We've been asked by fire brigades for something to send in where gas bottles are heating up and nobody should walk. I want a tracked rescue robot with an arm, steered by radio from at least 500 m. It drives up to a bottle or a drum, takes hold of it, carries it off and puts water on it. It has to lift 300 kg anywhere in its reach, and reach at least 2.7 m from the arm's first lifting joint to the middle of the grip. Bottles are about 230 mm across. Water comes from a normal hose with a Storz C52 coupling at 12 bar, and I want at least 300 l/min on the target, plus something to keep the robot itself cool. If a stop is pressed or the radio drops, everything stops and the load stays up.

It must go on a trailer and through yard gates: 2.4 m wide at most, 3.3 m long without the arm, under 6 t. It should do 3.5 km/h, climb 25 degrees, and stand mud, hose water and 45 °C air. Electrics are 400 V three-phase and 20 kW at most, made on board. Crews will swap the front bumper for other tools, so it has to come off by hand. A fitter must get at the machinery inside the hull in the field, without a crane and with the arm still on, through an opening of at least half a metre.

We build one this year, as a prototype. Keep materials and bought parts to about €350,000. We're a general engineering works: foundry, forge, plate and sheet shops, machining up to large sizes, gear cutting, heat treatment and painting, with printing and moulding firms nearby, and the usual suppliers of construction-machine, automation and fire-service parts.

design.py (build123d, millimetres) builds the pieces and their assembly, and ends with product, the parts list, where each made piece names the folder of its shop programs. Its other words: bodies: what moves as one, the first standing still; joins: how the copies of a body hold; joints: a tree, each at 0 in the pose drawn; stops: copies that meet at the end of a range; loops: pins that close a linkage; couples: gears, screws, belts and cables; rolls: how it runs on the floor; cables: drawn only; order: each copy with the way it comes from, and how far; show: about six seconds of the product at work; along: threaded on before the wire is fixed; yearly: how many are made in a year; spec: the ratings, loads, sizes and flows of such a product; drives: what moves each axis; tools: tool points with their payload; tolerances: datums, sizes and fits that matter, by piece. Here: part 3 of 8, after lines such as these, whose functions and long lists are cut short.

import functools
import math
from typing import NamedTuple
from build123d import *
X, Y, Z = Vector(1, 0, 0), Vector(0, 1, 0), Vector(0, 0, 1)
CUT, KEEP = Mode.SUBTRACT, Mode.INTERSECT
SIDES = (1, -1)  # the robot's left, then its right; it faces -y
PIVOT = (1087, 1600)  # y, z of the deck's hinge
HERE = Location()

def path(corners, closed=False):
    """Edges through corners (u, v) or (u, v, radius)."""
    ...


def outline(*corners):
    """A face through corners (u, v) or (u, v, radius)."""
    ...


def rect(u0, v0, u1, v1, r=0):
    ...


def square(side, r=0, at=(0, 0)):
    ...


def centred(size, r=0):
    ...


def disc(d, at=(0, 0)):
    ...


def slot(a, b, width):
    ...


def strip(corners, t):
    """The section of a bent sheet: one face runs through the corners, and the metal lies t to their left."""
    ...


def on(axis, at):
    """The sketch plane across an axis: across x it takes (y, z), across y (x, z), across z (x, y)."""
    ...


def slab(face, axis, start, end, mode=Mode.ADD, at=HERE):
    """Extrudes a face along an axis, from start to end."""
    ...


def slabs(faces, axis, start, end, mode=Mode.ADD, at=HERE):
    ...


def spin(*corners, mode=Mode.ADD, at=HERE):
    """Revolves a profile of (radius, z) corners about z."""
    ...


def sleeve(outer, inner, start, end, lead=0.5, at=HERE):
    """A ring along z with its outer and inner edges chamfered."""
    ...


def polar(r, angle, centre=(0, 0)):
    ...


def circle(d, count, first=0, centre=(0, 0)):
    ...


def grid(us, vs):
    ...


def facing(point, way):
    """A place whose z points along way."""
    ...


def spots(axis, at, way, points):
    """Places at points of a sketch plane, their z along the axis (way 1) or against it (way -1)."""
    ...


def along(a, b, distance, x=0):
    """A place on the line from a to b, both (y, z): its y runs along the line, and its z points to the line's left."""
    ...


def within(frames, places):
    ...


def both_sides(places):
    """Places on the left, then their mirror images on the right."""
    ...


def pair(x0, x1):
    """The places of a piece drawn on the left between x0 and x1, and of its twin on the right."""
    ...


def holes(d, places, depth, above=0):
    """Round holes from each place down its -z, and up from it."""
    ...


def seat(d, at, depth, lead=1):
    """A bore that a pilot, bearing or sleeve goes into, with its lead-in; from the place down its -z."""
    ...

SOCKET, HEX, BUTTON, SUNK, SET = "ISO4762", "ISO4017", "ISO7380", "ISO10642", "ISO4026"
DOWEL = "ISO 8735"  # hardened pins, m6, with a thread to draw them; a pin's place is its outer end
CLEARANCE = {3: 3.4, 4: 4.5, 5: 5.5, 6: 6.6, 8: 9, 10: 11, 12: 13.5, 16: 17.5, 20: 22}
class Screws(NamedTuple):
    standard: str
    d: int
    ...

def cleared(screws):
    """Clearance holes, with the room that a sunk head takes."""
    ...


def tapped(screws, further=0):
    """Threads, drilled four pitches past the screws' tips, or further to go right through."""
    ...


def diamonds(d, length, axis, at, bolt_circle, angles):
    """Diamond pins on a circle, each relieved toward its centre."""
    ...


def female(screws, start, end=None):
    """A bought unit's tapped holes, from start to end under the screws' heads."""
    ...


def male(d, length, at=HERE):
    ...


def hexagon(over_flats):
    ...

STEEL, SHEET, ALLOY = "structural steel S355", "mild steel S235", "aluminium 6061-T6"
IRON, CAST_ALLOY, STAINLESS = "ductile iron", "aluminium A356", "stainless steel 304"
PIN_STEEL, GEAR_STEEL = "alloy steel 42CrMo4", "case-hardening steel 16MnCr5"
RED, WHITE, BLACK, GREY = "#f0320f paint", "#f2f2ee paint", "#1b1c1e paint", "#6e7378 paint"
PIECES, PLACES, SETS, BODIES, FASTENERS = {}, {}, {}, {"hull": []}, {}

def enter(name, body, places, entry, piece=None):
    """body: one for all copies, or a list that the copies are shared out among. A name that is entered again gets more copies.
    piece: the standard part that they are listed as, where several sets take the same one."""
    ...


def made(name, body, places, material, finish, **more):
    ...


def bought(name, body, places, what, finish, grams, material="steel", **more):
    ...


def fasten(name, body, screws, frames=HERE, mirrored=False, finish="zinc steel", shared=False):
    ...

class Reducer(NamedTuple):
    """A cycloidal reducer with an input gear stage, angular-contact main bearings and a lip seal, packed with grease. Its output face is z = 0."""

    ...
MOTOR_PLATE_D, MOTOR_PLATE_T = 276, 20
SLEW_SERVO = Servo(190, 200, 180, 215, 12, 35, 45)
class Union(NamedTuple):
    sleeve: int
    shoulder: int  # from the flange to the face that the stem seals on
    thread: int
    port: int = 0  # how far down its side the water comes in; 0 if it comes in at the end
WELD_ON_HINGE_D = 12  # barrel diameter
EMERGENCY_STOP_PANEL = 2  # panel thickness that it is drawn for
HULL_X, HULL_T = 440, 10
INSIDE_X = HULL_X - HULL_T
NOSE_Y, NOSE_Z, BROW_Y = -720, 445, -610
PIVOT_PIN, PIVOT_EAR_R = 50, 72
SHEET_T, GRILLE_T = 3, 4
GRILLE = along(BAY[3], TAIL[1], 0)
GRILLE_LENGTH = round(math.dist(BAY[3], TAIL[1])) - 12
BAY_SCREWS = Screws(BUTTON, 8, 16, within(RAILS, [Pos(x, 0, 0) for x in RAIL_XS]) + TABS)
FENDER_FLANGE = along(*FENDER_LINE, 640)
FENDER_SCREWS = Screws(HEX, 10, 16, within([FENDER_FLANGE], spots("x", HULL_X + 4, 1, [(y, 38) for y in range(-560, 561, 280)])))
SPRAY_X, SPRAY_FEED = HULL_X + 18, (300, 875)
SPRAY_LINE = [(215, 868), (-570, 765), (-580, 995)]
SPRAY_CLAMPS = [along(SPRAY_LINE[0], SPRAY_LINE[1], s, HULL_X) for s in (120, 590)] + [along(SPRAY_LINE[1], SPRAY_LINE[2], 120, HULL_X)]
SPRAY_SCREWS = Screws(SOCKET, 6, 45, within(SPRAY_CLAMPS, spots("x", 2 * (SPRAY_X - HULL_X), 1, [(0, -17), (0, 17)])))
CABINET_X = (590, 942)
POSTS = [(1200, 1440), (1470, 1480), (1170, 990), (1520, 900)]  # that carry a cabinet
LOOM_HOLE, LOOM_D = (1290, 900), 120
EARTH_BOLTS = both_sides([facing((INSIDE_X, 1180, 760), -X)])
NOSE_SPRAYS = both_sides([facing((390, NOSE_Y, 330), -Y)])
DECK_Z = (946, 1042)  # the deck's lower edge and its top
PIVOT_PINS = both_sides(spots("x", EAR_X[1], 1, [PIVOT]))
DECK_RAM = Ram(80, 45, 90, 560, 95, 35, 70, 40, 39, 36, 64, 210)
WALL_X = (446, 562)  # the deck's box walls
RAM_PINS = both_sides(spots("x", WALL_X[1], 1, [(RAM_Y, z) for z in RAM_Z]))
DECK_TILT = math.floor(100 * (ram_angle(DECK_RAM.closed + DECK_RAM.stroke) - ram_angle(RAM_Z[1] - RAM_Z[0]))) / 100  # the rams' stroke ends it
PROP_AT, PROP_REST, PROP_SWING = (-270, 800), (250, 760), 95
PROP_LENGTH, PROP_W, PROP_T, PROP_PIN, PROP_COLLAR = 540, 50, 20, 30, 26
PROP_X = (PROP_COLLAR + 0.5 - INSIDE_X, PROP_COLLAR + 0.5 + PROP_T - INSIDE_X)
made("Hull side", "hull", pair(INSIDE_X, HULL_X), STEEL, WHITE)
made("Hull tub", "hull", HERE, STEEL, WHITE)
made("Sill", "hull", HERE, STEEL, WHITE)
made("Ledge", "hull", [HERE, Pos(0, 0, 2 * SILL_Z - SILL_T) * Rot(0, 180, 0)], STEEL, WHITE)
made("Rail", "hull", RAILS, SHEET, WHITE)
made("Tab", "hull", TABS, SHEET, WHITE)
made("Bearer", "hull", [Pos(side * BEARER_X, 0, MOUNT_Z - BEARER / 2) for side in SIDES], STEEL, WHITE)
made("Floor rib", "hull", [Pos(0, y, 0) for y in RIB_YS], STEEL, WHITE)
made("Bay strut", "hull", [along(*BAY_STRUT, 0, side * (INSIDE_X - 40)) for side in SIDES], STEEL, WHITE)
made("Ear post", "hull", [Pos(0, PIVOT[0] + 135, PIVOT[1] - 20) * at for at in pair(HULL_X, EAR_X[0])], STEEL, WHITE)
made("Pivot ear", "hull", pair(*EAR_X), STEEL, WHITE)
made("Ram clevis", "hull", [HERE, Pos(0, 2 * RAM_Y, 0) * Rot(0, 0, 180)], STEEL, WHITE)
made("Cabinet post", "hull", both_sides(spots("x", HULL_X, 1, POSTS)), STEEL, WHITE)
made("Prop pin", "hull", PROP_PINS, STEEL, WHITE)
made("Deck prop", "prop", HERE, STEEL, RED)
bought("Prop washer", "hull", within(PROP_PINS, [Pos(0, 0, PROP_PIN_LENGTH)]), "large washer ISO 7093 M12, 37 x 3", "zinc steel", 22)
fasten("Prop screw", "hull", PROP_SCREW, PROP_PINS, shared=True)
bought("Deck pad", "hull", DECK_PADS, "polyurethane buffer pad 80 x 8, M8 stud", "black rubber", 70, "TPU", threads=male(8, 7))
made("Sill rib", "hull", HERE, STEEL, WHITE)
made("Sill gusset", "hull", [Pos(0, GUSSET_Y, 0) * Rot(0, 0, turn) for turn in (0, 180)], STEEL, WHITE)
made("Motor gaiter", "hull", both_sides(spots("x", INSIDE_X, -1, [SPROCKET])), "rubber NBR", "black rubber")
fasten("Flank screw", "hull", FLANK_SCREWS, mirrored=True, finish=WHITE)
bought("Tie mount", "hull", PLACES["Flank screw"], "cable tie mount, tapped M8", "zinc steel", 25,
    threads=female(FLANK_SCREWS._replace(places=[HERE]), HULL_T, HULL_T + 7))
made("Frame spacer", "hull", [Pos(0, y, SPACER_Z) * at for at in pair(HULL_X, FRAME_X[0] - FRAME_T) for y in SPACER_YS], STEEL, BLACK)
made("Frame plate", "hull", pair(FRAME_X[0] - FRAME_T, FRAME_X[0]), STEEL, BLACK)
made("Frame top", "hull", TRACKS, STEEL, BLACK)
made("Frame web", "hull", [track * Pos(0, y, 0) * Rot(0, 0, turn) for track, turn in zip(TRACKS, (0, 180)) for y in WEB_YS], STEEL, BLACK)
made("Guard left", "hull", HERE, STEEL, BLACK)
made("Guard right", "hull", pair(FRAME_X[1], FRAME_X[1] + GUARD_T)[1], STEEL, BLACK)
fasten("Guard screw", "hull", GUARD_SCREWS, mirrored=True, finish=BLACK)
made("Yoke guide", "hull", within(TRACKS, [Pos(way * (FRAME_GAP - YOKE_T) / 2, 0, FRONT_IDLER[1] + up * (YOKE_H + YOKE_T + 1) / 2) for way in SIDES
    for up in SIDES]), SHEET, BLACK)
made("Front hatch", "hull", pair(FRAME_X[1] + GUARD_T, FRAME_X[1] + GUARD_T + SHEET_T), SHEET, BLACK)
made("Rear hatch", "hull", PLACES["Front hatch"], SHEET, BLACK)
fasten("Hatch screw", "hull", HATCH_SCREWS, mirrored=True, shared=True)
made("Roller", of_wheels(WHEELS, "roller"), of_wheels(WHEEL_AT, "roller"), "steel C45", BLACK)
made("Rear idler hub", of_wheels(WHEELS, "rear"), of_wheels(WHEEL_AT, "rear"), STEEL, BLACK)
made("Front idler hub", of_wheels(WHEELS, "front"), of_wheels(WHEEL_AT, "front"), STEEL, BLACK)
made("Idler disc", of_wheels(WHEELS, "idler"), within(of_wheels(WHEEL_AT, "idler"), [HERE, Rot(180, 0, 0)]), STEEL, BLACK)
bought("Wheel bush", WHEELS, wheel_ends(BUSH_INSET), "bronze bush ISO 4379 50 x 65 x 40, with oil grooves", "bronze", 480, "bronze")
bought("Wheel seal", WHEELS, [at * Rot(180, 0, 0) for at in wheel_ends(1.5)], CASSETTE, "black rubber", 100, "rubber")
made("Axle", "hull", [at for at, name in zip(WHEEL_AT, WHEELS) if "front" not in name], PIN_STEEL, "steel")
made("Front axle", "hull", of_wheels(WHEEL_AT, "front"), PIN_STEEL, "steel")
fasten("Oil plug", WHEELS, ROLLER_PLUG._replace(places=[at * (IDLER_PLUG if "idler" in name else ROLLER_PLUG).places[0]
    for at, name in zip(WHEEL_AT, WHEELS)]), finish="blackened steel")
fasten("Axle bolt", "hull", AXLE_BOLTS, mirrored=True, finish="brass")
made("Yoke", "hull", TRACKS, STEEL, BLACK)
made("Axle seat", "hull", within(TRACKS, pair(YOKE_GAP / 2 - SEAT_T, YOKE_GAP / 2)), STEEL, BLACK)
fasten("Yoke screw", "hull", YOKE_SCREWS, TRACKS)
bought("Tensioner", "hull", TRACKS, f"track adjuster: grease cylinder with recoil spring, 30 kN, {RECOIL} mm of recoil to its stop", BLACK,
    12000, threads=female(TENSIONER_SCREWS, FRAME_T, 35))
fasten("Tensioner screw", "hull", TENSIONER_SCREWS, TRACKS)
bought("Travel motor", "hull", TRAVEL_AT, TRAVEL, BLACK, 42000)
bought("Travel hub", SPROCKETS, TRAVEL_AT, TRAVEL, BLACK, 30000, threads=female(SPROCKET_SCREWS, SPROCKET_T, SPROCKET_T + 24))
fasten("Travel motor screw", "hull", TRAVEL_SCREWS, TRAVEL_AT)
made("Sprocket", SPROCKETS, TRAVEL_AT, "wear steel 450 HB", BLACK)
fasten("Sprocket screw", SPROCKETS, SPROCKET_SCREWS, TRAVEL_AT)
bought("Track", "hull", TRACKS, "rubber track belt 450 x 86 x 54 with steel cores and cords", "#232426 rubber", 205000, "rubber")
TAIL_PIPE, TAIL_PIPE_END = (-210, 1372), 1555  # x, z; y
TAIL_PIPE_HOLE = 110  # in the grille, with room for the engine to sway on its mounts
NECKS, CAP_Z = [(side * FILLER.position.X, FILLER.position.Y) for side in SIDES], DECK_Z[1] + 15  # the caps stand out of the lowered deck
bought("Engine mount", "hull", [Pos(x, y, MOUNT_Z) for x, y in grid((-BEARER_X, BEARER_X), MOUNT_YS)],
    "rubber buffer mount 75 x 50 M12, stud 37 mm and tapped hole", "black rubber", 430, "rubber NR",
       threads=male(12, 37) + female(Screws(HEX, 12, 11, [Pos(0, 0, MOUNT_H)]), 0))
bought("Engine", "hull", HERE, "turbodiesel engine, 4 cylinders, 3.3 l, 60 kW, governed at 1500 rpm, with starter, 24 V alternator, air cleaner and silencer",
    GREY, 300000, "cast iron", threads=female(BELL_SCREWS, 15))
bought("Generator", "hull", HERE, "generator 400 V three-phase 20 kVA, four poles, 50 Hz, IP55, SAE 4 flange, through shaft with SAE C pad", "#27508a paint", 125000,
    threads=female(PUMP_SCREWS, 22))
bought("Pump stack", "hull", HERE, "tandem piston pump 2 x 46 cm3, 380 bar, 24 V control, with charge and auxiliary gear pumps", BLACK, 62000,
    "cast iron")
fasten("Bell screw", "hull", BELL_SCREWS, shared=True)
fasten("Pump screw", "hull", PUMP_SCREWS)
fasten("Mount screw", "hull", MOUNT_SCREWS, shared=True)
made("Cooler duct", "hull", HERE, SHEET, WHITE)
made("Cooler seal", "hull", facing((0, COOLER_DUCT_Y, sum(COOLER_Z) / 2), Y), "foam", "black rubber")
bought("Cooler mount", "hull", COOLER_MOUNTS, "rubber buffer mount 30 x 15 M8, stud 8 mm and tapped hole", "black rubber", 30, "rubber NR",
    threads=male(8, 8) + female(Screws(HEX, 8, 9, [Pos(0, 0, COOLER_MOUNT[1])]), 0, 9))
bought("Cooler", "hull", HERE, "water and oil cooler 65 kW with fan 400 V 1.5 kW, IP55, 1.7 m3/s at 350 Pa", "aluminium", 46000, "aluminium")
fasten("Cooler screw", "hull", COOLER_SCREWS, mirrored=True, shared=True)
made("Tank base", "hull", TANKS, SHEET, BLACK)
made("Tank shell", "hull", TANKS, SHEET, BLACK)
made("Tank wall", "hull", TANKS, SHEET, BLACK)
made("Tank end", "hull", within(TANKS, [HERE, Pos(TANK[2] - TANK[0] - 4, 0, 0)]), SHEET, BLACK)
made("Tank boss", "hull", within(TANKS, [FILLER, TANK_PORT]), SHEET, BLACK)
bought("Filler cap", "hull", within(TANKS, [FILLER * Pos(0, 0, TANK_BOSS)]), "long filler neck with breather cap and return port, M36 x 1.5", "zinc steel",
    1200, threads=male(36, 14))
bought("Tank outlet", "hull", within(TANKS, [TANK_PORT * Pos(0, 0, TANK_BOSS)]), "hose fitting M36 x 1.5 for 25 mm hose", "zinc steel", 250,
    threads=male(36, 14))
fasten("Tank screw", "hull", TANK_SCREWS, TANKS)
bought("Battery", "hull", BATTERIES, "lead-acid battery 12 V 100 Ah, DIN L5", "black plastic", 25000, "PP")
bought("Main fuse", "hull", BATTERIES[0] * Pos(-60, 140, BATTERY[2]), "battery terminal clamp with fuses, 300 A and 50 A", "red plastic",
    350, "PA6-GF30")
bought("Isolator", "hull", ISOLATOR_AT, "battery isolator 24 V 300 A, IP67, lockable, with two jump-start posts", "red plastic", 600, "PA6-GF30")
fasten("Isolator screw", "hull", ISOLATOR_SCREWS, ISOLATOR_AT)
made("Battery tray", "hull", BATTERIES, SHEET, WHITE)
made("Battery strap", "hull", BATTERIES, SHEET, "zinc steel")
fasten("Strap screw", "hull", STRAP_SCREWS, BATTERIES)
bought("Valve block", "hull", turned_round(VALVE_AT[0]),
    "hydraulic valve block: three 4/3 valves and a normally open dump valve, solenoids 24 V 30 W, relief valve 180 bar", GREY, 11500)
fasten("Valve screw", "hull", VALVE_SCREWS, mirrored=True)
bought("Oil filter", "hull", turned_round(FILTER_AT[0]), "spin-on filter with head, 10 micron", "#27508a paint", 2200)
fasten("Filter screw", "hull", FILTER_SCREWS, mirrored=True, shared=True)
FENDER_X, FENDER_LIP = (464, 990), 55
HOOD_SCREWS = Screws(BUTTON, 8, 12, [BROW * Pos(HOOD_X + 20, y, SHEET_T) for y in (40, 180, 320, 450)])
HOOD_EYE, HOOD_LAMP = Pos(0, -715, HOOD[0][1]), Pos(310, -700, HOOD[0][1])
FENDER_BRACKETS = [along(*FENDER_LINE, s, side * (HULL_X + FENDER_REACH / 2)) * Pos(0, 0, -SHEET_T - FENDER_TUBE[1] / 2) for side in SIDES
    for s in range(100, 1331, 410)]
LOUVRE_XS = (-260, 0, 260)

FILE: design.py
def make_grille():
    """The rear wall, in its own plane, with louvres over the cooler's duct only"""
    pipe_x, pipe_y, _ = (GRILLE.inverse() * Pos(TAIL_PIPE[0], TAIL_PIPE_END, TAIL_PIPE[1])).position
    with BuildPart() as grille:
        slab(rect(2 - INSIDE_X, 4, INSIDE_X - 2, GRILLE_LENGTH, 5) - disc(TAIL_PIPE_HOLE, (pipe_x, round(pipe_y))), "z", -GRILLE_T, 0)
        slabs([slot((x - 105, y), (x + 105, y), 26) for x, y in grid(LOUVRE_XS, range(282, 930, 38))], "z", -GRILLE_T, 0, CUT)
        cleared(BAY_SCREWS.seen_from(GRILLE))
    return grille.part


SPRAY_D = 18


def pipe(corners, d, wall):
    """A bent tube through corners (x, y, z) or (x, y, z, bend radius)."""
    points = [Vector(*c[:3]) for c in corners]
    edges, last = [], points[0]
    for corner, before, at, after in zip(corners[1:], points, points[1:], points[2:]):
        back, ahead = (before - at).normalized(), (after - at).normalized()
        half = math.acos(back.dot(ahead)) / 2
        start, end = (at + way * (corner[3] / math.tan(half)) for way in (back, ahead))
        edges += [Edge.make_line(last, start),
            Edge.make_three_point_arc(start, at + (back + ahead).normalized() * (corner[3] / math.sin(half) - corner[3]), end)]
        last = end
    sweep(facing(points[0], points[1] - points[0]) * (disc(d) - disc(d - 2 * wall)), Wire([*edges, Edge.make_line(last, points[-1])]))


SPRAY_PIPE = [(0, *SPRAY_LINE[0]), (0, *SPRAY_LINE[1], 45), (0, *SPRAY_LINE[2])]
SPRAY_NOZZLES = [along(SPRAY_LINE[1], SPRAY_LINE[2], math.dist(*SPRAY_LINE[1:])) * Rot(-90, 0, 0)]
SPRAY_BRANCH = along(SPRAY_LINE[0], SPRAY_LINE[1], 700)


def make_spray_pipe():
    """Cools the carrier's own flank."""
    with BuildPart() as part:
        pipe(SPRAY_PIPE, SPRAY_D, 2)
        holes(8.5, [SPRAY_BRANCH * Pos(0, 0, SPRAY_D / 2)], 4)
    return part.part


def make_spray_nozzle():
    with BuildPart() as nozzle:
        spin((SPRAY_D / 2, -18), (13, -18), (13, 10), (8, 14), (8, 34), (5, 40), (1.5, 40), (1.5, 20), (6, 0), (SPRAY_D / 2, 0))
    return nozzle.part


def make_spray_tee():
    """A saddle with a fan nozzle, along y and pointing to +z."""
    with BuildPart() as tee:
        slab(disc(26), "y", -14, 14)
        spin((0, 0), (8, 0), (8, 45), (11, 45), (11, 62), (7, 66), (7, 85), (0, 88))
        slab(disc(SPRAY_D), "y", -14, 14, CUT)
        holes(4, [Pos(0, 0, 88)], 88)
    return tee.part


def make_nose_spray():
    """An elbow with a fan nozzle, which wets the ground ahead of a track."""
    with BuildPart() as elbow:
        spin((0, -28), (6, -28), (6, -12), (11, -12), (11, 0), (17, 0), (17, 10), (13, 10), (13, 58, 8), (0, 58))
        spin((0, 0), (11, 0), (11, 28), (14, 28), (14, 42), (8, 48), (0, 48), at=facing((0, 0, 42), -Y))
        holes(8, [Pos(0, 0, 46)], 74)
        holes(4, [facing((0, 0, 42), Y)], 48)
    return elbow.part


def make_clamp_half(d, high, screw, reach, width):
    """Half of a DIN 3015 block. The pipe runs along y, and the half lies toward +x."""
    with BuildPart() as clamp:
        slab(rect(0, -d / 2 - 19, high, d / 2 + 19, 2) - disc(d), "y", -width / 2, width / 2)
        holes(CLEARANCE[screw], spots("x", high, 1, [(0, -reach), (0, reach)]), high)
    return clamp.part


HALVES = [HERE, Rot(0, 180, 0)]
SPRAYS = [Pos(side * SPRAY_X, 0, 0) for side in SIDES]
made("Fender", "hull", pair(FENDER_X[0], FENDER_X[1] - SHEET_T), SHEET, WHITE)
made("Fender lip", "hull", pair(FENDER_X[1] - SHEET_T, FENDER_X[1]), SHEET, WHITE)
made("Fender angle", "hull", [FENDER_FLANGE, FENDER_FLANGE * Rot(0, 0, 180)], SHEET, WHITE)
fasten("Fender screw", "hull", FENDER_SCREWS, mirrored=True, finish=WHITE)
made("Fender bracket", "hull", FENDER_BRACKETS, STEEL, WHITE)
made("Hood", "hull", HERE, SHEET, WHITE)
made("Hood side left", "hull", HERE, SHEET, WHITE)
made("Hood side right", "hull", HERE, SHEET, WHITE)
fasten("Hood screw", "hull", HOOD_SCREWS, mirrored=True, finish=WHITE)
bought("Eye bolt", "hull", HOOD_EYE, "eye bolt DIN 580 M12", WHITE, 180, threads=male(12, 20))
bought("Lamp", "hull", HOOD_LAMP, "LED work lamp 24 V 10 W, M12 stud", "chrome", 400, "aluminium", threads=male(12, 20))
enter("Hood nut", "hull", [at * Pos(0, 0, -SHEET_T) * Rot(180, 0, 0) for at in (HOOD_EYE, HOOD_LAMP)], {"bought": "ISO4032 M12"}, "Hexagon nut M12")
made("Engine hood", "hull", HERE, SHEET, WHITE)
made("Grille", "hull", GRILLE, SHEET, RED)
fasten("Bay screw", "hull", BAY_SCREWS, shared=True)
made("Spray pipe", "hull", SPRAYS, STAINLESS, WHITE)
bought("Spray nozzle", "hull", within(SPRAYS, SPRAY_NOZZLES), "cone spray nozzle with press sleeve for 18 mm tube", "stainless steel", 70, STAINLESS)
bought("Spray tee", "hull", within(SPRAYS, [SPRAY_BRANCH]), "fan spray nozzle on a saddle clamp for 18 mm tube", "stainless steel", 110, STAINLESS)
bought("Spray clamp", "hull", [Pos(side * SPRAY_X - HULL_X, 0, 0) * at for side in SIDES for at in within(SPRAY_CLAMPS, HALVES[::-side])],
    "half of a pipe clamp DIN 3015, 18 mm", WHITE, 25, "PP")
fasten("Spray clamp screw", "hull", SPRAY_SCREWS, mirrored=True, finish=WHITE)
bought("Nose spray", "hull", NOSE_SPRAYS, "fan spray nozzle on an adjustable elbow, M22 x 1.5 with hose tail", WHITE, 260, STAINLESS, threads=male(22, 12))

# ======================================================================================================================
# Bumper: pinned at three points to a carrier, so that a tool can take its place
# ======================================================================================================================
BUMPER_D, BUMPER_R, BUMPER_Y, BUMPER_Z, BUMPER_X = 108, 2700, -1120, 295, 1045
BUMPER_ANGLE = math.degrees(math.asin(BUMPER_X / BUMPER_R))
HOOP_D, HOOP_X, HOOP_Z = 60.3, 403, 610
HITCH_Y, HITCH_PIN, LUG_T, HITCH_T = -950, 25, 10, 25
HITCHES = [(235, 345), (-235, 345), (0, 620)]  # x, z of the pins
CARRIER_Y = (-905, -890)
CARRIER_ARM_X, CARRIER_ARM_Z = 235, 365
CARRIER_SCREWS = Screws(HEX, 16, 45,
    spots("y", NOSE_Y - 15, -1, grid((CARRIER_ARM_X - 65, CARRIER_ARM_X + 65), (CARRIER_ARM_Z - 45, CARRIER_ARM_Z + 35))))
LUG_X = (HITCH_T + LUG_T) / 2 + 0.5


def bumper_y(x):
    return BUMPER_Y + BUMPER_R - math.sqrt(BUMPER_R**2 - x**2)


HOOP_Y = round(bumper_y(HOOP_X))
HOOP = [(HOOP_X, HOOP_Y, BUMPER_Z + 25), (HOOP_X, HOOP_Y, HOOP_Z, 100), (-HOOP_X, HOOP_Y, HOOP_Z, 100), (-HOOP_X, HOOP_Y, BUMPER_Z + 25)]
BUMPER_CENTRE = Pos(0, BUMPER_Y + BUMPER_R, BUMPER_Z)
BUMPER_ENDS = [BUMPER_CENTRE * Rot(0, 0, side * BUMPER_ANGLE) * facing((0, -BUMPER_R, 0), X * side) for side in SIDES]


def make_bumper():
    with BuildPart() as bumper:
        revolve(BUMPER_ENDS[1] * Rot(0, 0, 180) * (disc(BUMPER_D) - disc(BUMPER_D - 10)), Axis(BUMPER_CENTRE.position, Z), 2 * BUMPER_ANGLE)
        holes(HOOP_D + 0.3, [Pos(side * HOOP_X, HOOP_Y, BUMPER_Z + BUMPER_D / 2) for side in SIDES], 35)
    return bumper.part


def make_bumper_cap():
    with BuildPart() as cap:
        slab(disc(BUMPER_D - 2), "z", 0, 4)
    return cap.part


def make_hoop():
    with BuildPart() as hoop:
        pipe(HOOP, HOOP_D, 4)
    return hoop.part


def make_bumper_lug(x):
    y, z = bumper_y(x + LUG_T / 2), HITCHES[0][1]
    with BuildPart() as lug:
        slab(outline((y + 5, BUMPER_Z + 68), (HITCH_Y + 36, z + 40, 30), (HITCH_Y + 36, BUMPER_Z - 50, 30), (y + 5, BUMPER_Z - 66)), "x", -LUG_T / 2,
            LUG_T / 2)
        slabs([disc(BUMPER_D + 0.6, (y, BUMPER_Z)), disc(HITCH_PIN + 0.5, (HITCH_Y, z))], "x", -LUG_T, LUG_T, CUT)
    return lug.part


def make_hoop_lug():
    z = HITCHES[2][1]
    with BuildPart() as lug:
        slab(outline((HOOP_Y + 5, HOOP_Z + 38), (HITCH_Y + 36, z + 45, 30), (HITCH_Y + 36, z - 45, 30), (HOOP_Y + 5, HOOP_Z - 38)), "x", -LUG_T / 2,
            LUG_T / 2)
        slabs([disc(HOOP_D + 0.3, (HOOP_Y, HOOP_Z)), disc(HITCH_PIN + 0.5, (HITCH_Y, z))], "x", -LUG_T, LUG_T, CUT)
    return lug.part


def make_carrier():
    with BuildPart() as carrier:
        slab(outline((0, 745, 55), (-310, 370, 30), (-310, 290, 10), (-160, 290, 10), (0, 545, 25), (160, 290, 10), (310, 290, 10), (310, 370, 30)),
            "y", *CARRIER_Y)
    return carrier.part


def make_hitch():
    with BuildPart() as hitch:
        slab(outline((CARRIER_Y[0], -42), (CARRIER_Y[0], 42), (HITCH_Y - 36, 32, 30), (HITCH_Y - 36, -32, 30)) - disc(HITCH_PIN + 0.5, (HITCH_Y, 0)),
            "x", -HITCH_T / 2, HITCH_T / 2)
    return hitch.part


def make_carrier_arm():
    with BuildPart() as arm:
        slab(square(80, 12) - square(68, 6), "y", CARRIER_Y[1], NOSE_Y - 15)
    return arm.part


def make_carrier_foot():
    with BuildPart() as foot:
        slab(rect(CARRIER_ARM_X - 92, CARRIER_ARM_Z - 72, CARRIER_ARM_X + 92, CARRIER_ARM_Z + 62, 8), "y", NOSE_Y - 15, NOSE_Y)
        cleared(CARRIER_SCREWS)
    return foot.part


def make_carrier_pad():
    """Backs the hull's nose, and takes the carrier's screws"""
    with BuildPart() as pad:
        slab(rect(CARRIER_ARM_X - 92, CARRIER_ARM_Z - 72, CARRIER_ARM_X + 92, CARRIER_ARM_Z + 62, 8), "y", NOSE_Y + HULL_T, NOSE_Y + HULL_T + 20)
        tapped(CARRIER_SCREWS)
    return pad.part


HITCH_GRIP, LINCH_AT = 2 * LUG_X + LUG_T, 5.5
HITCH_PINS = [facing((x - HITCH_GRIP / 2, HITCH_Y, z), -X) for x, z in HITCHES]


def make_hitch_pin():
    with BuildPart() as pin:
        spin((0, 8), (19, 8), (20, 7), (20, 0), (HITCH_PIN / 2, 0), (HITCH_PIN / 2, -HITCH_GRIP - 13), (HITCH_PIN / 2 - 3, -HITCH_GRIP - 17),
            (0, -HITCH_GRIP - 17))
        holes(6.5, spots("y", 0, 1, [(0, -HITCH_GRIP - LINCH_AT)]), 20, 20)
    return pin.part


made("Bumper", "hull", HERE, STEEL, RED)
made("Bumper cap", "hull", BUMPER_ENDS, SHEET, RED)
made("Hoop", "hull", HERE, SHEET, RED)
made("Inner bumper lug", "hull", [Pos(side * (HITCHES[0][0] - LUG_X), 0, 0) for side in SIDES], STEEL, RED)
made("Outer bumper lug", "hull", [Pos(side * (HITCHES[0][0] + LUG_X), 0, 0) for side in SIDES], STEEL, RED)
made("Hoop lug", "hull", [Pos(side * LUG_X, 0, 0) for side in SIDES], STEEL, RED)
made("Carrier", "hull", HERE, STEEL, RED)
made("Hitch", "hull", [Pos(x, 0, z) for x, z in HITCHES], STEEL, RED)
made("Carrier arm", "hull", [Pos(side * CARRIER_ARM_X, 0, CARRIER_ARM_Z - 5) for side in SIDES], STEEL, RED)
made("Carrier foot", "hull", pair(CARRIER_ARM_X, CARRIER_ARM_X), STEEL, RED)
made("Carrier pad", "hull", PLACES["Carrier foot"], STEEL, WHITE)
fasten("Carrier screw", "hull", CARRIER_SCREWS, mirrored=True)
made("Hitch pin", "hull", HITCH_PINS, PIN_STEEL, RED)
LINCH = "linch pin 6 x 42, shaft up to 28, DIN 11023"
bought("Linch pin", "hull", [Pos(x + HITCH_GRIP / 2 + LINCH_AT, HITCH_Y, z + HITCH_PIN / 2) * Rot(0, 0, -90) for x, z in HITCHES], LINCH, "brass",
    13.9, "mild steel")
bought("Linch ring", [f"linch ring {k}" for k in (1, 2, 3)], PLACES["Linch pin"], LINCH, "brass", 10, "spring steel")

# ======================================================================================================================
# Cabinets: the servo drives on the right, the controls on the left. DOOR's y runs across the door and its z up it.
# ======================================================================================================================
ARCH_R, ARCH_CENTRE, CABINET_FLOOR = 368, (790, 545), 430
ARCH_KNEE = polar(ARCH_R / math.cos(math.radians(37.25)), 49.25, ARCH_CENTRE)
ARCH_FOOT = (ARCH_KNEE[0] + (ARCH_KNEE[1] - CABINET_FLOOR - SHEET_T) * math.tan(math.radians(12)), CABINET_FLOOR + SHEET_T)
ARCH = [ARCH_FOOT, (*ARCH_KNEE, ARCH_R), polar(ARCH_R, 86.5, ARCH_CENTRE)]
ROOF_BROW, ARCH_LIP = (1040, 1510), Vector(*polar(ARCH_R + SHEET_T, 86.5, ARCH_CENTRE))
ROOF_FOOT = Vector(*polar(SHEET_T, 90 + math.degrees(math.atan2(ROOF_BROW[1] - ARCH_LIP.Y, ROOF_BROW[0] - ARCH_LIP.X)))) + ARCH_LIP
CABINET = [(ROOF_FOOT.X, ROOF_FOOT.Y), ROOF_BROW, (1232, 1680), (1534, 1566), (1655, CABINET_FLOOR), (ARCH_FOOT[0], CABINET_FLOOR)]
CABINET_WALL_T = 5
WRAP_X = (CABINET_X[0] + CABINET_WALL_T, CABINET_X[1] - SHEET_T)
DOOR = Pos(0, 1325, 1152) * Rot(6.3, 0, 0)
DOOR_W, DOOR_H, DOOR_LAP, DOOR_GAP = 496, 766, 22, 3.3
DOOR_X = (CABINET_X[1] + DOOR_GAP, CABINET_X[1] + DOOR_GAP + SHEET_T)
HINGE_AT = (CABINET_X[1] + WELD_ON_HINGE_D / 2, -DOOR_W / 2 - WELD_ON_HINGE_D / 2)
LOCK_AT = (DOOR_W / 2 - 52, 10)
POST_SCREWS = Screws(HEX, 12, 25, spots("x", WRAP_X[0], 1, POSTS))
DRIVE = (72, 200, 230)  # wide, high, deep
DRIVES_AT = grid((-110, -25, 60), (165, -70))
# y, z, wide, high, deep
BOXES = {"Computer": (-60, 190, 250, 170, 110), "Radio": (140, 130, 100, 150, 60), "Converter": (110, -90, 120, 190, 100),
    "Stop contactors": (90, -275, 90, 100, 95), "Swivel driver": (-190, -10, 45, 130, 100), "Valve driver": (115, 295, 80, 90, 60),
    "Contactors": (170, 60, 90, 300, 130), "Resistor": (-110, -520, 100, 300, 40)}
CONTROL_UNITS = list(BOXES)[:6]  # in the left cabinet
RESISTOR_AT = DOOR * Pos(-CABINET_X[0] - WRAP_X[0], 0, 0)  # outside the right cabinet, on its inner wall
LINKS, LINK_Y = {"DC link": 1.38, "24 V": 0.5, "safe torque off": -0.5, "CAN": -1.38}, 12  # a drive's twin sockets, by thirds of its height
# The cables leave a cabinet through a sealed frame with a seat for each
ENTRY, ENTRY_AT, ENTRY_WINDOW, ENTRY_T, ENTRY_PITCH = (200, 137), (-62, -258), (170, 107), 15, 21
ENTRY_SEATS = sorted(grid([ENTRY_PITCH * (k - 3.5) for k in range(8)], [ENTRY_PITCH * (k - 2) for k in range(5)]), key=lambda at: math.hypot(*at))
ENTERING = {side: [] for side in SIDES}  # the cables' diameters, seat by seat
ENTRY_PLACE = DOOR * Pos(0, *ENTRY_AT)
ENTRY_SCREWS = Screws(SOCKET, 5, 20, spots("x", CABINET_X[0] - ENTRY_T, -1, grid((-92, 92), (-61, 61))))
# The drives' air conditioner hangs inside the right cabinet's back wall; z = 0 is that wall's outer face
CHILLER, CHILLER_WINDOW = (300, 480, 200), (250, 420)
CHILLER_AT = along(CABINET[3], CABINET[4], 869, -sum(WRAP_X) / 2)
CHILLER_SCREWS = Screws(BUTTON, 6, 16, spots("z", 0, 1, grid((-138, 138), (-200, 0, 200))))
BOARD, BOARD_AT, BOARD_GAP = (160, 100), (-70, -20), 10


def ear_screws(y, z, high):
    return Screws(SOCKET, 5, 8, spots("x", WRAP_X[0] + 3, 1, [(y, z + way * (high / 2 + 8)) for way in SIDES]))


DRIVE_SCREWS = ear_screws(0, 0, DRIVE[1])._replace(places=[at for y, z in DRIVES_AT for at in ear_screws(y, z, DRIVE[1]).places])
BOX_SCREWS = {name: ear_screws(y, z, high) for name, (y, z, _, high, _) in BOXES.items()}
BOARD_PLUGS = {"supply": (-55, -38), "rail": (-12, -38), "contactors": (10, -38), "drives": (30, -38), "tracks": (50, -38), "radio": (-52, 40),
    "left button": (-17, 40), "right button": (18, 40), "computer": (55, 40)}
BOARD_HOLES = grid((5 - BOARD[0] / 2, BOARD[0] / 2 - 5), (5 - BOARD[1] / 2, BOARD[1] / 2 - 5))
BOARD_PLACE = DOOR * facing((WRAP_X[0] + BOARD_GAP, *BOARD_AT), X)
BOARD_SCREWS = Screws(SOCKET, 3, 6, spots("z", 1.6, 1, BOARD_HOLES))
STOP_BUTTONS = [along(CABINET[3], CABINET[4], 200, side * sum(WRAP_X) / 2) for side in SIDES]

ANTENNA, STUB_ANTENNA = along(CABINET[2], CABINET[3], 85, -650), along(CABINET[2], CABINET[3], 130, -620)


# Roof, back and arch are welded to each other and to both walls, tight all round. The roof's front stands on the arch, and its rear edge is folded
# down to meet the back, so that no seam lies on top
ROOF_FOLD = tuple(along(CABINET[3], CABINET[4], 40).position)[1:]


def cabinet_outline():
    return outline(ARCH[2], CABINET[0], *((*c, 7) for c in CABINET[1:5]), CABINET[5], ARCH[0], ARCH[1])


def make_cabinet_wall(side):
    units = [BOX_SCREWS[name] for name in CONTROL_UNITS] if side > 0 else [DRIVE_SCREWS, BOX_SCREWS["Contactors"], BOX_SCREWS["Resistor"]]
    with BuildPart() as wall:
        slab(cabinet_outline(), "x", CABINET_X[0], WRAP_X[0])
        slab(centred(ENTRY_WINDOW, 4), "x", CABINET_X[0], WRAP_X[0], CUT, ENTRY_PLACE)
        tapped(ENTRY_SCREWS.on_frame(ENTRY_PLACE))
        cleared(POST_SCREWS)
        for screws in units:
            tapped(screws.on_frame(DOOR))
        if side > 0:
            holes(3, within([BOARD_PLACE], BOARD_SCREWS.places), 20)
    return wall.part


def make_cabinet_face():
    with BuildPart() as face:
        slab(cabinet_outline(), "x", WRAP_X[1], CABINET_X[1])
        slab(rect(DOOR_LAP - DOOR_W / 2, DOOR_LAP - DOOR_H / 2, DOOR_W / 2 - DOOR_LAP, DOOR_H / 2 - DOOR_LAP, 12), "x", WRAP_X[1], CABINET_X[1], CUT,
            DOOR)
    return face.part


def make_cabinet_roof(side):
    with BuildPart() as roof:
        slab(strip([ROOF_FOLD, *((*c, 7) for c in CABINET[3:0:-1]), CABINET[0]], SHEET_T), "x", *WRAP_X)
        if side < 0:
            holes(13, within([Pos(sum(WRAP_X), 0, 0)], [ANTENNA, STUB_ANTENNA]), SHEET_T)
    return roof.part


def make_cabinet_back(side):
    with BuildPart() as back:
        slab(strip([CABINET[5], (*CABINET[4], 7), ROOF_FOLD], SHEET_T), "x", *WRAP_X)
        holes(22.3, STOP_BUTTONS[:1], SHEET_T)
        holes(7, spots("z", CABINET[5][1], -1, [(sum(WRAP_X) / 2, 1300)]), SHEET_T)  # lets condensate out
        if side < 0:
            window = Pos(sum(WRAP_X), 0, 0) * CHILLER_AT
            slab(centred(CHILLER_WINDOW, 8), "z", -SHEET_T, 0, CUT, window)
            holes(CLEARANCE[CHILLER_SCREWS.d], within([window], CHILLER_SCREWS.places), SHEET_T)
    return back.part


def make_chiller():
    """Its gasket bears on the wall round its outer louvres, and the air of the cabinet stays shut in."""
    w, h, deep = CHILLER
    with BuildPart() as unit:
        slab(centred((w, h), 8), "z", -SHEET_T - deep, -SHEET_T)
        slab(centred((CHILLER_WINDOW[0] - 2, CHILLER_WINDOW[1] - 2), 8), "z", -SHEET_T, 6)
        slabs([rect(-105, y - 7, 105, y + 7, 3) for y in range(-180, 181, 24)], "z", -8, 6, CUT)
        slab(disc(180, (0, -110)) - disc(60, (0, -110)), "z", -SHEET_T - deep, 6 - SHEET_T - deep, CUT)  # the inner fan
        tapped(CHILLER_SCREWS)
    return unit.part


def make_cable_entry(side):
    with BuildPart() as frame:
        slab(centred(ENTRY, 6), "x", CABINET_X[0] - ENTRY_T, CABINET_X[0])
        slabs([disc(d + 0.2, at) for d, at in zip(ENTERING[side], ENTRY_SEATS)], "x", CABINET_X[0] - ENTRY_T, CABINET_X[0], CUT)
        cleared(ENTRY_SCREWS)
        if side < 0:
            mirror(about=Plane.YZ, mode=Mode.REPLACE)
    return frame.part


def make_cabinet_arch():
    with BuildPart() as arch:
        slab(strip(ARCH[::-1], SHEET_T), "x", *WRAP_X)
    return arch.part


def make_door():
    with BuildPart() as door:
        slab(rect(-DOOR_W / 2, -DOOR_H / 2, DOOR_W / 2, DOOR_H / 2, 4)
            - (disc(19.3, LOCK_AT) & rect(0, LOCK_AT[1] - 8.15, DOOR_W, LOCK_AT[1] + 8.15)), "x", *DOOR_X)
    return door.part


# A frame of tube inside the door keeps it flat, so that its one lock squeezes the seal at the corners too. It leaves room to lift the door off
DOOR_TUBE, DOOR_FRAME, DOOR_FRAME_R = (25, 2), (-200, 160, 315), 75  # side, wall; from y to y, and half its height
DOOR_FRAME_LINE = [(DOOR_FRAME[0], 0.5), *((DOOR_FRAME[k], way * DOOR_FRAME[2], DOOR_FRAME_R) for k, way in ((0, 1), (1, 1), (1, -1), (0, -1))),
    (DOOR_FRAME[0], -0.5)]


def make_door_frame():
    side, wall = DOOR_TUBE
    with BuildPart() as frame:
        sweep(Pos(0, *DOOR_FRAME_LINE[0]) * (square(side, 2 * wall) - square(side - 2 * wall, wall)), on("x", 0) * Wire(path(DOOR_FRAME_LINE)))
    return frame.part


DOOR_SEAL_X = (DOOR_X[0] - 5, DOOR_X[0])  # soft closed-cell EPDM, which the lock squeezes by a third, at 15 kPa


def make_door_seal():
    w, h = DOOR_W / 2 - 7, DOOR_H / 2 - 7
    with BuildPart() as seal:
        slab(rect(-w, -h, w, h, 18) - rect(10 - w, 10 - h, w - 10, h - 10, 8), "x", *DOOR_SEAL_X)
    return seal.part


def make_lock_housing():
    with BuildPart() as housing:
        spin((6.05, 8), (15, 8), (19, 0), (9.5, 0), (9.5, -SHEET_T - 3.8), (6.05, -SHEET_T - 3.8))
        slabs([rect(-10, way * 8, 10, way * 10) for way in SIDES], "z", -10, 0, CUT)  # two flats keep it from turning
    return housing.part


def make_lock_nut():
    with BuildPart() as nut:
        slab(hexagon(24) - disc(19), "z", -SHEET_T - 3.5, -SHEET_T)
    return nut.part


TONGUE_Z = -2 * SHEET_T - DOOR_GAP


def make_lock_tongue():
    with BuildPart() as tongue:
        slab(slot((0, 0), (36, 0), 18) - square(8), "z", TONGUE_Z - 3, TONGUE_Z)
        # its ramps draw the door in against the seal
        slabs([outline((way * 2, TONGUE_Z), (way * 9.5, TONGUE_Z - 2.4), (way * 9.5, TONGUE_Z)) for way in SIDES], "x", 12, 46, CUT)
    return tongue.part


def make_lock_knob():
    with BuildPart() as knob:
        spin((0, TONGUE_Z), (6, TONGUE_Z), (6, 8.1), (11, 8.1), (11, 12), (0, 12))
        slab(rect(-4, -16, 4, 16, 3) + disc(15), "z", 12, 24)
        slab(rect(-1, -4, 1, 4), "z", 10, 24, CUT)  # the keyhole
        slab(square(8), "z", TONGUE_Z - 3, TONGUE_Z)
    return knob.part


def make_box(y, z, wide, high, deep, links=()):
    """A cased unit with two ears, a ribbed side and a row of sockets on its front. links: rows of twin sockets between and beyond them."""
    x = WRAP_X[0]
    with BuildPart() as box:
        slab(rect(y - wide / 2, z - high / 2, y + wide / 2, z + high / 2, 3), "x", x, x + deep)
        slab(rect(y - 15, z - high / 2 - 14, y + 15, z + high / 2 + 14, 3), "x", x, x + 3)
        slabs([rect(y - 14, v - 12, y + 14, v + 12) for v in (z - high / 3, z, z + high / 3)], "x", x + deep, x + deep + 10)
        for u, v in grid((y - LINK_Y, y + LINK_Y), [z + row * high / 3 for row in links]):
            slab(rect(u - 8, v - 7, u + 8, v + 7), "x", x + deep, x + deep + 10)
        slabs([rect(u, z - high / 2, u + 4, z + high / 2) for u in range(x + 15, x + deep // 2, 10)], "y", y + wide / 2 - 8, y + wide / 2, CUT)
        cleared(ear_screws(y, z, high))
    return box.part


def make_safety_board():
    with BuildPart() as board:
        slab(rect(-BOARD[0] / 2, -BOARD[1] / 2, BOARD[0] / 2, BOARD[1] / 2), "z", 0, 1.6)
        slabs([disc(3.2, at) for at in BOARD_HOLES], "z", 0, 1.6, CUT)
    return board.part


def make_board_post():
    with BuildPart() as post:
        slab(hexagon(5.5), "z", -BOARD_GAP, 0)
        slab(disc(3), "z", -BOARD_GAP - 5, -BOARD_GAP)
        holes(3, [HERE], 7)
    return post.part


def make_grommet():
    with BuildPart() as grommet:
        r = LOOM_D / 2
        spin((r - 5, -12, 2), (r - 1, -12), (r + 0.2, -10), (r + 0.2, 0), (r + 7, 0), (r + 7, 3), (r - 5, 3, 3))
    return grommet.part


def make_antenna():
    with BuildPart() as antenna:
        spin((0, -20), (6, -20), (6, 0), (22, 0), (22, 8), (12, 24), (0, 24))
        spin((0, 10), (10, 10), (14, 30), (14, 150), (12, 155), (11, 1150), (0, 1155), at=Rot(26, 0, 0))
    return antenna.part


def make_stub_antenna():
    with BuildPart() as antenna:
        spin((0, -20), (6, -20), (6, 0), (13, 0), (13, 12), (7, 18), (6, 135, 4), (0, 135))
    return antenna.part


def make_earth_stud(tail):
    """With its lug, toothed washer and nut; welded on, or screwed in by its tail"""
    with BuildPart() as stud:
        sleeve(14, 0, 0, 4)
        slab(hexagon(10), "z", 4, 9)
        sleeve(6, 0, 8, 16)
        if tail:
            sleeve(8, 0, -tail, 1)
    return stud.part


EARTH_STUDS = both_sides([DOOR * facing((DOOR_X[0], -130, -245), -X), DOOR * facing((WRAP_X[0], -185, -260), X)])  # door, cabinet
DOORS, LOCKS = ["left door", "right door"], ["left lock", "right lock"]
DOOR_PAIR = within([DOOR], pair(*DOOR_X))
HINGES = [DOOR * Pos(side * HINGE_AT[0], HINGE_AT[1], z) for side in SIDES for z in (-260, 260)]
LOCK_PLACES = [DOOR * facing((side * DOOR_X[1], *LOCK_AT), X * side) for side in SIDES]
made("Cabinet wall left", "hull", HERE, SHEET, RED)
made("Cabinet wall right", "hull", pair(CABINET_X[0], WRAP_X[0])[1], SHEET, RED)
made("Cabinet roof left", "hull", HERE, SHEET, RED)
made("Cabinet roof right", "hull", pair(*WRAP_X)[1], SHEET, RED)
made("Cabinet back left", "hull", HERE, SHEET, RED)
made("Cabinet back right", "hull", pair(*WRAP_X)[1], SHEET, RED)
made("Cabinet arch", "hull", pair(*WRAP_X), SHEET, RED)
made("Cabinet face", "hull", pair(WRAP_X[1], CABINET_X[1]), SHEET, RED)
fasten("Cabinet screw", "hull", POST_SCREWS, mirrored=True, shared=True)
bought("Hull grommet", "hull", both_sides([facing((HULL_X, *LOOM_HOLE), X)]), "push-in cable grommet for a 120 mm hole", "black rubber", 50, "rubber EPDM")
for hand in ("left", "right"):
    bought(f"Cable entry {hand}", "hull", ENTRY_PLACE, f"split cable entry frame IP66 with gasket, 40 seats, with the {hand} loom's grommets and blanks",
        "black plastic", 420, "PA6-GF30")
fasten("Entry screw", "hull", ENTRY_SCREWS.on_frame(ENTRY_PLACE), mirrored=True)
bought("Chiller", "hull", CHILLER_AT, "enclosure air conditioner 400 V, 600 W of cooling at 35 C, for up to 55 C outside, IP55", "#d9dad6 paint", 22000,
    threads=female(CHILLER_SCREWS, SHEET_T))
fasten("Chiller screw", "hull", CHILLER_SCREWS, CHILLER_AT)
bought("Resistor", "hull", RESISTOR_AT, "braking resistor in an aluminium case, IP65, 600 W, 6 kW for 5 s", "aluminium", 2300, "aluminium")
fasten("Unit screw", "hull", BOX_SCREWS["Resistor"], RESISTOR_AT)
made("Door", DOORS, DOOR_PAIR, SHEET, "#d9dad6 paint")
made("Door frame", DOORS, [DOOR * Pos(side * (DOOR_X[0] - DOOR_TUBE[0] / 2), 0, 0) for side in SIDES], SHEET, "#d9dad6 paint")
made("Door seal", DOORS, within([DOOR], pair(*DOOR_SEAL_X)), "foam", "black rubber")
bought("Earth stud", [DOORS[0], "hull", DOORS[1], "hull"], EARTH_STUDS, "welded earth stud M6 x 16 with lug, washer and nut", "zinc steel", 9, SHEET)
bought("Earth bolt", "hull", EARTH_BOLTS, "screw-in earth stud M8 to M6 with lug, washer and nut", "zinc steel", 13, threads=male(8, HULL_T - 1))
BARRELS = [at * Rot(90, 0, 0) * Pos(0, 0, -WELD_ON_HINGE_D / 2) for at in HINGES]
HINGE = "weld-on bullet hinge 12 x 60, 30 kg a pair"
bought("Hinge pin", "hull", BARRELS, HINGE, RED, 31.8, SHEET)
bought("Hinge ring", "hull", BARRELS, HINGE, "brass", 0.63, "brass")
bought("Hinge socket", DOORS, BARRELS, HINGE, "#d9dad6 paint", 18.6, SHEET)
CAM_LOCK, STOP = "quarter-turn cam lock 19 mm, IP65, with key-locking wing knob", "emergency stop button 22 mm, 40 mm head, twist release, 2 NC"
bought("Lock housing", DOORS, LOCK_PLACES, CAM_LOCK, "black plastic", 25, "zinc", threads=male(19, SHEET_T + 3.8))
bought("Lock nut", DOORS, LOCK_PLACES, CAM_LOCK, "zinc steel", 6, threads=female(Screws(HEX, 19, 0, [HERE]), SHEET_T, SHEET_T + 3.5))
bought("Lock knob", LOCKS, LOCK_PLACES, CAM_LOCK, "black plastic", 25, "zinc")
bought("Lock tongue", LOCKS, LOCK_PLACES, CAM_LOCK, "zinc steel", 18)
bought("Servo drive", "hull", [DOOR * Pos(0, y, z) * Rot(0, 180, 0) for y, z in DRIVES_AT],
    "servo drive 400 V, 20 A rated, 45 A peak, with CAN, DC link, braking chopper, brake output and safe torque off", GREY, 4500, "aluminium")
fasten("Unit screw", "hull", DRIVE_SCREWS._replace(places=both_sides(DRIVE_SCREWS.places)[len(DRIVE_SCREWS.places):]), DOOR)
bought("Contactors", "hull", DOOR * Pos(0, 0, 2 * BOXES["Contactors"][1]) * Rot(0, 180, 0),
    "mains unit 400 V 32 A: breakers, two contactors with 24 V coils, insulation monitor", GREY, 4500)
fasten("Unit screw", "hull", BOX_SCREWS["Contactors"]._replace(places=both_sides(BOX_SCREWS["Contactors"].places)[2:]), DOOR)
bought("Computer", "hull", DOOR, "fanless industrial computer 24 V 60 W with CAN, video and sensor inputs and switching outputs", "aluminium", 3800, "aluminium")
bought("Radio", "hull", DOOR, "radio link 24 V 15 W with safe stop contact, 1000 m", "#27508a paint", 900, "aluminium")
bought("Converter", "hull", DOOR, "DC converter 24 V to 24 V, 40 A, with fuses", "aluminium", 2400, "aluminium")
bought("Stop contactors", "hull", DOOR, "two force-guided DC contactors in series, 24 V 40 A, with fused terminals", "#d8c020 plastic", 1100, "PA6-GF30")
bought("Swivel driver", "hull", DOOR, "four-quadrant DC servo controller 24 V, 10 A rated, 20 A peak, with CAN, encoder input and brake output", GREY, 500,
    "aluminium")
bought("Valve driver", "hull", DOOR, "CAN output module 24 V, 32 outputs of 2 A", GREY, 450, "aluminium")
fasten("Unit screw", "hull", DRIVE_SCREWS._replace(places=[at for name in CONTROL_UNITS for at in BOX_SCREWS[name].places]), DOOR)
bought("Board post", "hull", [BOARD_PLACE * Pos(*at) for at in BOARD_HOLES], "hexagon standoff M3 x 10, male and female", "brass", 2, "brass",
       threads=male(3, 5, Pos(0, 0, -BOARD_GAP)) + female(Screws(SOCKET, 3, 6, [HERE]), 0))
made("Safety board", "hull", BOARD_PLACE, "FR4", "green plastic")
fasten("Board screw", "hull", BOARD_SCREWS, BOARD_PLACE)
bought("Stop body", "hull", STOP_BUTTONS, STOP, "black plastic", 14, "PA6", threads=male(22, 12.5, Pos(0, 0, -0.5)))
bought("Stop button", "hull", STOP_BUTTONS, STOP, "red plastic", 14, "PA6")
bought("Stop nut", "hull", [at * Pos(0, 0, EMERGENCY_STOP_PANEL - SHEET_T) for at in STOP_BUTTONS], STOP, "grey plastic", 4, "PA6",
    threads=female(Screws(HEX, 22, 8, [HERE]), 2, 8))
bought("Stop contacts", "hull", STOP_BUTTONS, STOP, "grey plastic", 28, "PA6")
bought("Antenna", "hull", ANTENNA, "glass-fibre rod antenna 1150 mm, M12 stud", "white plastic", 700, "PA6-GF30", threads=male(12, 20))
bought("Stub antenna", "hull", STUB_ANTENNA, "stub antenna 2.4 GHz, 135 mm, M12 stud", "grey plastic", 90, "PA6-GF30", threads=male(12, 20))
enter("Antenna nut", "hull", within([ANTENNA, STUB_ANTENNA], [Pos(0, 0, -SHEET_T) * Rot(180, 0, 0)]), {"bought": "ISO4032 M12"}, "Hexagon nut M12")

# ======================================================================================================================
# Deck: carries the arm, and tilts up about the towers on two rams to open the pump bay
# ======================================================================================================================
DECK_T, WALL_T, CAP_T = 25, 8, 6
DECK_NOSE = [(WALL_X[0], -280), (325, -505)]
BULKHEAD = [(344, DECK_Z[1]), (500, 1480), (705, 1490)]
BULKHEAD_FOOT = (400, DECK_Z[1])  # behind the circle that the column sweeps
WALL_TOP = [BULKHEAD[1], (1064, 1668)]
WALL_REAR = [(1112, 1532), (905, 1470, 40), (858, 1308, 150), (653, DECK_Z[0])]
CREASE = [(450, DECK_Z[0]), (659, 1533)]
CAP = along(*WALL_TOP, 0)

SLEW_REDUCER = Reducer(150, 440, 390, 520, (-53, -23), 450, 60)
SLEW_AT = Pos(0, 0, 1010)
SLEW_RING_D, SLEW_RING_Z = 540, (987, DECK_Z[1] - DECK_T)
# Water that runs in under the column leaves through the ring, from the top of the reducer's case
SLEW_DRAIN, SLEW_DRAIN_Z = 7, 1006
SLEW_DRAINS = [Pos(0, 0, SLEW_DRAIN_Z) * facing(way * SLEW_RING_D / 2, way) for way in (-Y, Y)]
SLEW_CASE_SCREWS = Screws(SOCKET, 16, 55, spots("z", SLEW_REDUCER.flange_z[0], -1, circle(484, 24, 7.5)))
SLEW_OUTPUT_CIRCLE = 290
SLEW_OUTPUT_SCREWS = Screws(SOCKET, 16, 120, spots("z", -98, -1, circle(SLEW_OUTPUT_CIRCLE, 12, 15)))
SLEW_PLATE_Z = -SLEW_REDUCER.length - MOTOR_PLATE_T
SLEW_PLATE_SCREWS = Screws(SOCKET, 10, 35, spots("z", SLEW_PLATE_Z, -1, [polar(210, a) for a in range(45, 316, 45)]))
SLEW_MOTOR = Pos(160, 0, SLEW_PLATE_Z)
SLEW_GEAR_FLOOR = 2  # under the screw that holds the input gear on the tapped end of the servo's shaft
SLEW_GEAR_SCREW = Screws(BUTTON, 8, 16, [Pos(0, 0, SLEW_SERVO.shaft_length + SLEW_GEAR_FLOOR)])
SLEW_UNION = facing((0, 0, SLEW_PLATE_Z), -Z)
SLEW_UNION_SIZE = Union(MOTOR_PLATE_T, -SLEW_PLATE_Z, 12)
# Two dowels set the input gear in its mesh. The second stands in a slot of the plate, which points at the first
SLEW_DOWEL_R, SLEW_DOWEL_TURN, SLEW_SLOT_W, SLEW_SLOT_TRAVEL = 210, 67.5, 10.05, 1
SLEW_PLATE_DOWELS = Screws(DOWEL, 10, 24, spots("z", SLEW_PLATE_Z + 8, -1, circle(2 * SLEW_DOWEL_R, 2, SLEW_DOWEL_TURN)))
SLEW_SLOT = [polar(way * SLEW_SLOT_TRAVEL - SLEW_DOWEL_R, SLEW_DOWEL_TURN) for way in SIDES]
SLEW_OUTPUT_DOWEL = Screws(DOWEL, 16, 40, spots("z", 20, 1, [polar(SLEW_OUTPUT_CIRCLE / 2, 90)]))  # these two centre the column
SLEW_OUTPUT_DIAMOND = diamonds(10, 40, "z", 20, SLEW_OUTPUT_CIRCLE, [270])
CAP_ROOM = (-450, -340, 90)  # from y to y, and wide: the tanks' caps pass the deck here


def cap_rooms(rear):
    return [rect(x - CAP_ROOM[2] / 2, CAP_ROOM[0], x + CAP_ROOM[2] / 2, rear, 40) for x, _ in NECKS]


def make_deck_plate():
    with BuildPart() as plate:
        half = [(WALL_X[0], BULKHEAD_FOOT[0] + 30), DECK_NOSE[0], (*DECK_NOSE[1], 12)]
        slab(outline(*half, *((-c[0], *c[1:]) for c in half[::-1])) - disc(SLEW_REDUCER.case + 4), "z", DECK_Z[1] - DECK_T, DECK_Z[1])
        slabs(cap_rooms(CAP_ROOM[1]), "z", DECK_Z[1] - DECK_T, DECK_Z[1], CUT)
    return plate.part


def make_slew_ring():
    with BuildPart() as ring:
        slab(disc(SLEW_RING_D), "z", *SLEW_RING_Z)
        seat(SLEW_REDUCER.case, facing((0, 0, SLEW_RING_Z[0]), -Z), SLEW_RING_Z[1] - SLEW_RING_Z[0])
        tapped(SLEW_CASE_SCREWS.on_frame(SLEW_AT))
        holes(SLEW_DRAIN, SLEW_DRAINS, SLEW_RING_D / 4)
    return ring.part


def make_inner_wall():
    with BuildPart() as wall:
        slab(outline((DECK_NOSE[0][1], DECK_Z[0]), (DECK_NOSE[0][1], DECK_Z[1]), BULKHEAD[0], *WALL_TOP, *WALL_REAR) + disc(2 * PIVOT_EAR_R, PIVOT),
            "x", WALL_X[0], WALL_X[0] + WALL_T)
        holes(90.3, PIVOT_PINS[:1], 150)
        holes(DECK_RAM.pin + 0.3, RAM_PINS[1:2], 150)
    return wall.part


BEAM_T = 20


def make_deck_beam():
    """Carries the arm's moment from the plate into a wall"""
    with BuildPart() as beam:
        slab(rect(DECK_NOSE[0][1], DECK_Z[0], 560, DECK_Z[1] - DECK_T), "x", WALL_X[0] - BEAM_T, WALL_X[0])
    return beam.part


PROP_TIP = (Pos(0, *PIVOT) * Rot(DECK_TILT, 0, 0) * Pos(0, -PIVOT[0], -PIVOT[1]) * Pos(0, *polar(PROP_LENGTH, PROP_SWING, PROP_AT))).position  # on the deck
PROP_FINGER, PROP_SEAT_T, PROP_CHEEK_T, PROP_FLARE = PROP_TIP.Y - PROP_W / 2, 25, 6, 20


def make_prop_seat():
    """The raised prop leans on its finger, and the deck settles on the prop"""
    finger, z, top = PROP_FINGER, PROP_TIP.Z, DECK_Z[1] - DECK_T
    with BuildPart() as plate:
        slab(outline((finger - 60, top), (finger - 28, z - 15, 6), (finger, z - 15, 3), (finger, z + 45, 20), (finger + 50, z + 45, 3),
            (finger + 50, top)), "x", sum(PROP_X) / 2 - PROP_SEAT_T / 2, sum(PROP_X) / 2 + PROP_SEAT_T / 2)
    return plate.part


def make_prop_cheek():
    """Two make a fork of the seat, which keeps the prop's tip from slipping off sideways; their flared ends lead it in"""
    x, knee = PROP_SEAT_T / 2, PROP_FINGER + PROP_W + 8
    with BuildPart() as cheek:
        slab(strip([polar(32, 90 - PROP_FLARE, (x, knee)), (x, knee, 2 * PROP_CHEEK_T), (x, PROP_FINGER - 20)], PROP_CHEEK_T), "z", -45, 45)
    return cheek.part


SIDE_COVER = [(474, DECK_Z[0]), (606, 1270, 300), (770, 1470, 20), (*WALL_REAR[1][:2], 6), *WALL_REAR[2:]]
SIDE_COVER_SCREWS = Screws(BUTTON, 6, 10, spots("x", WALL_X[1] + SHEET_T, 1, [(518, 1000), (630, 1260), (795, 1445)]))


def make_deck_side_cover():
    with BuildPart() as cover:
        slab(outline(*SIDE_COVER), "x", WALL_X[1], WALL_X[1] + SHEET_T)
        cleared(SIDE_COVER_SCREWS)
    return cover.part
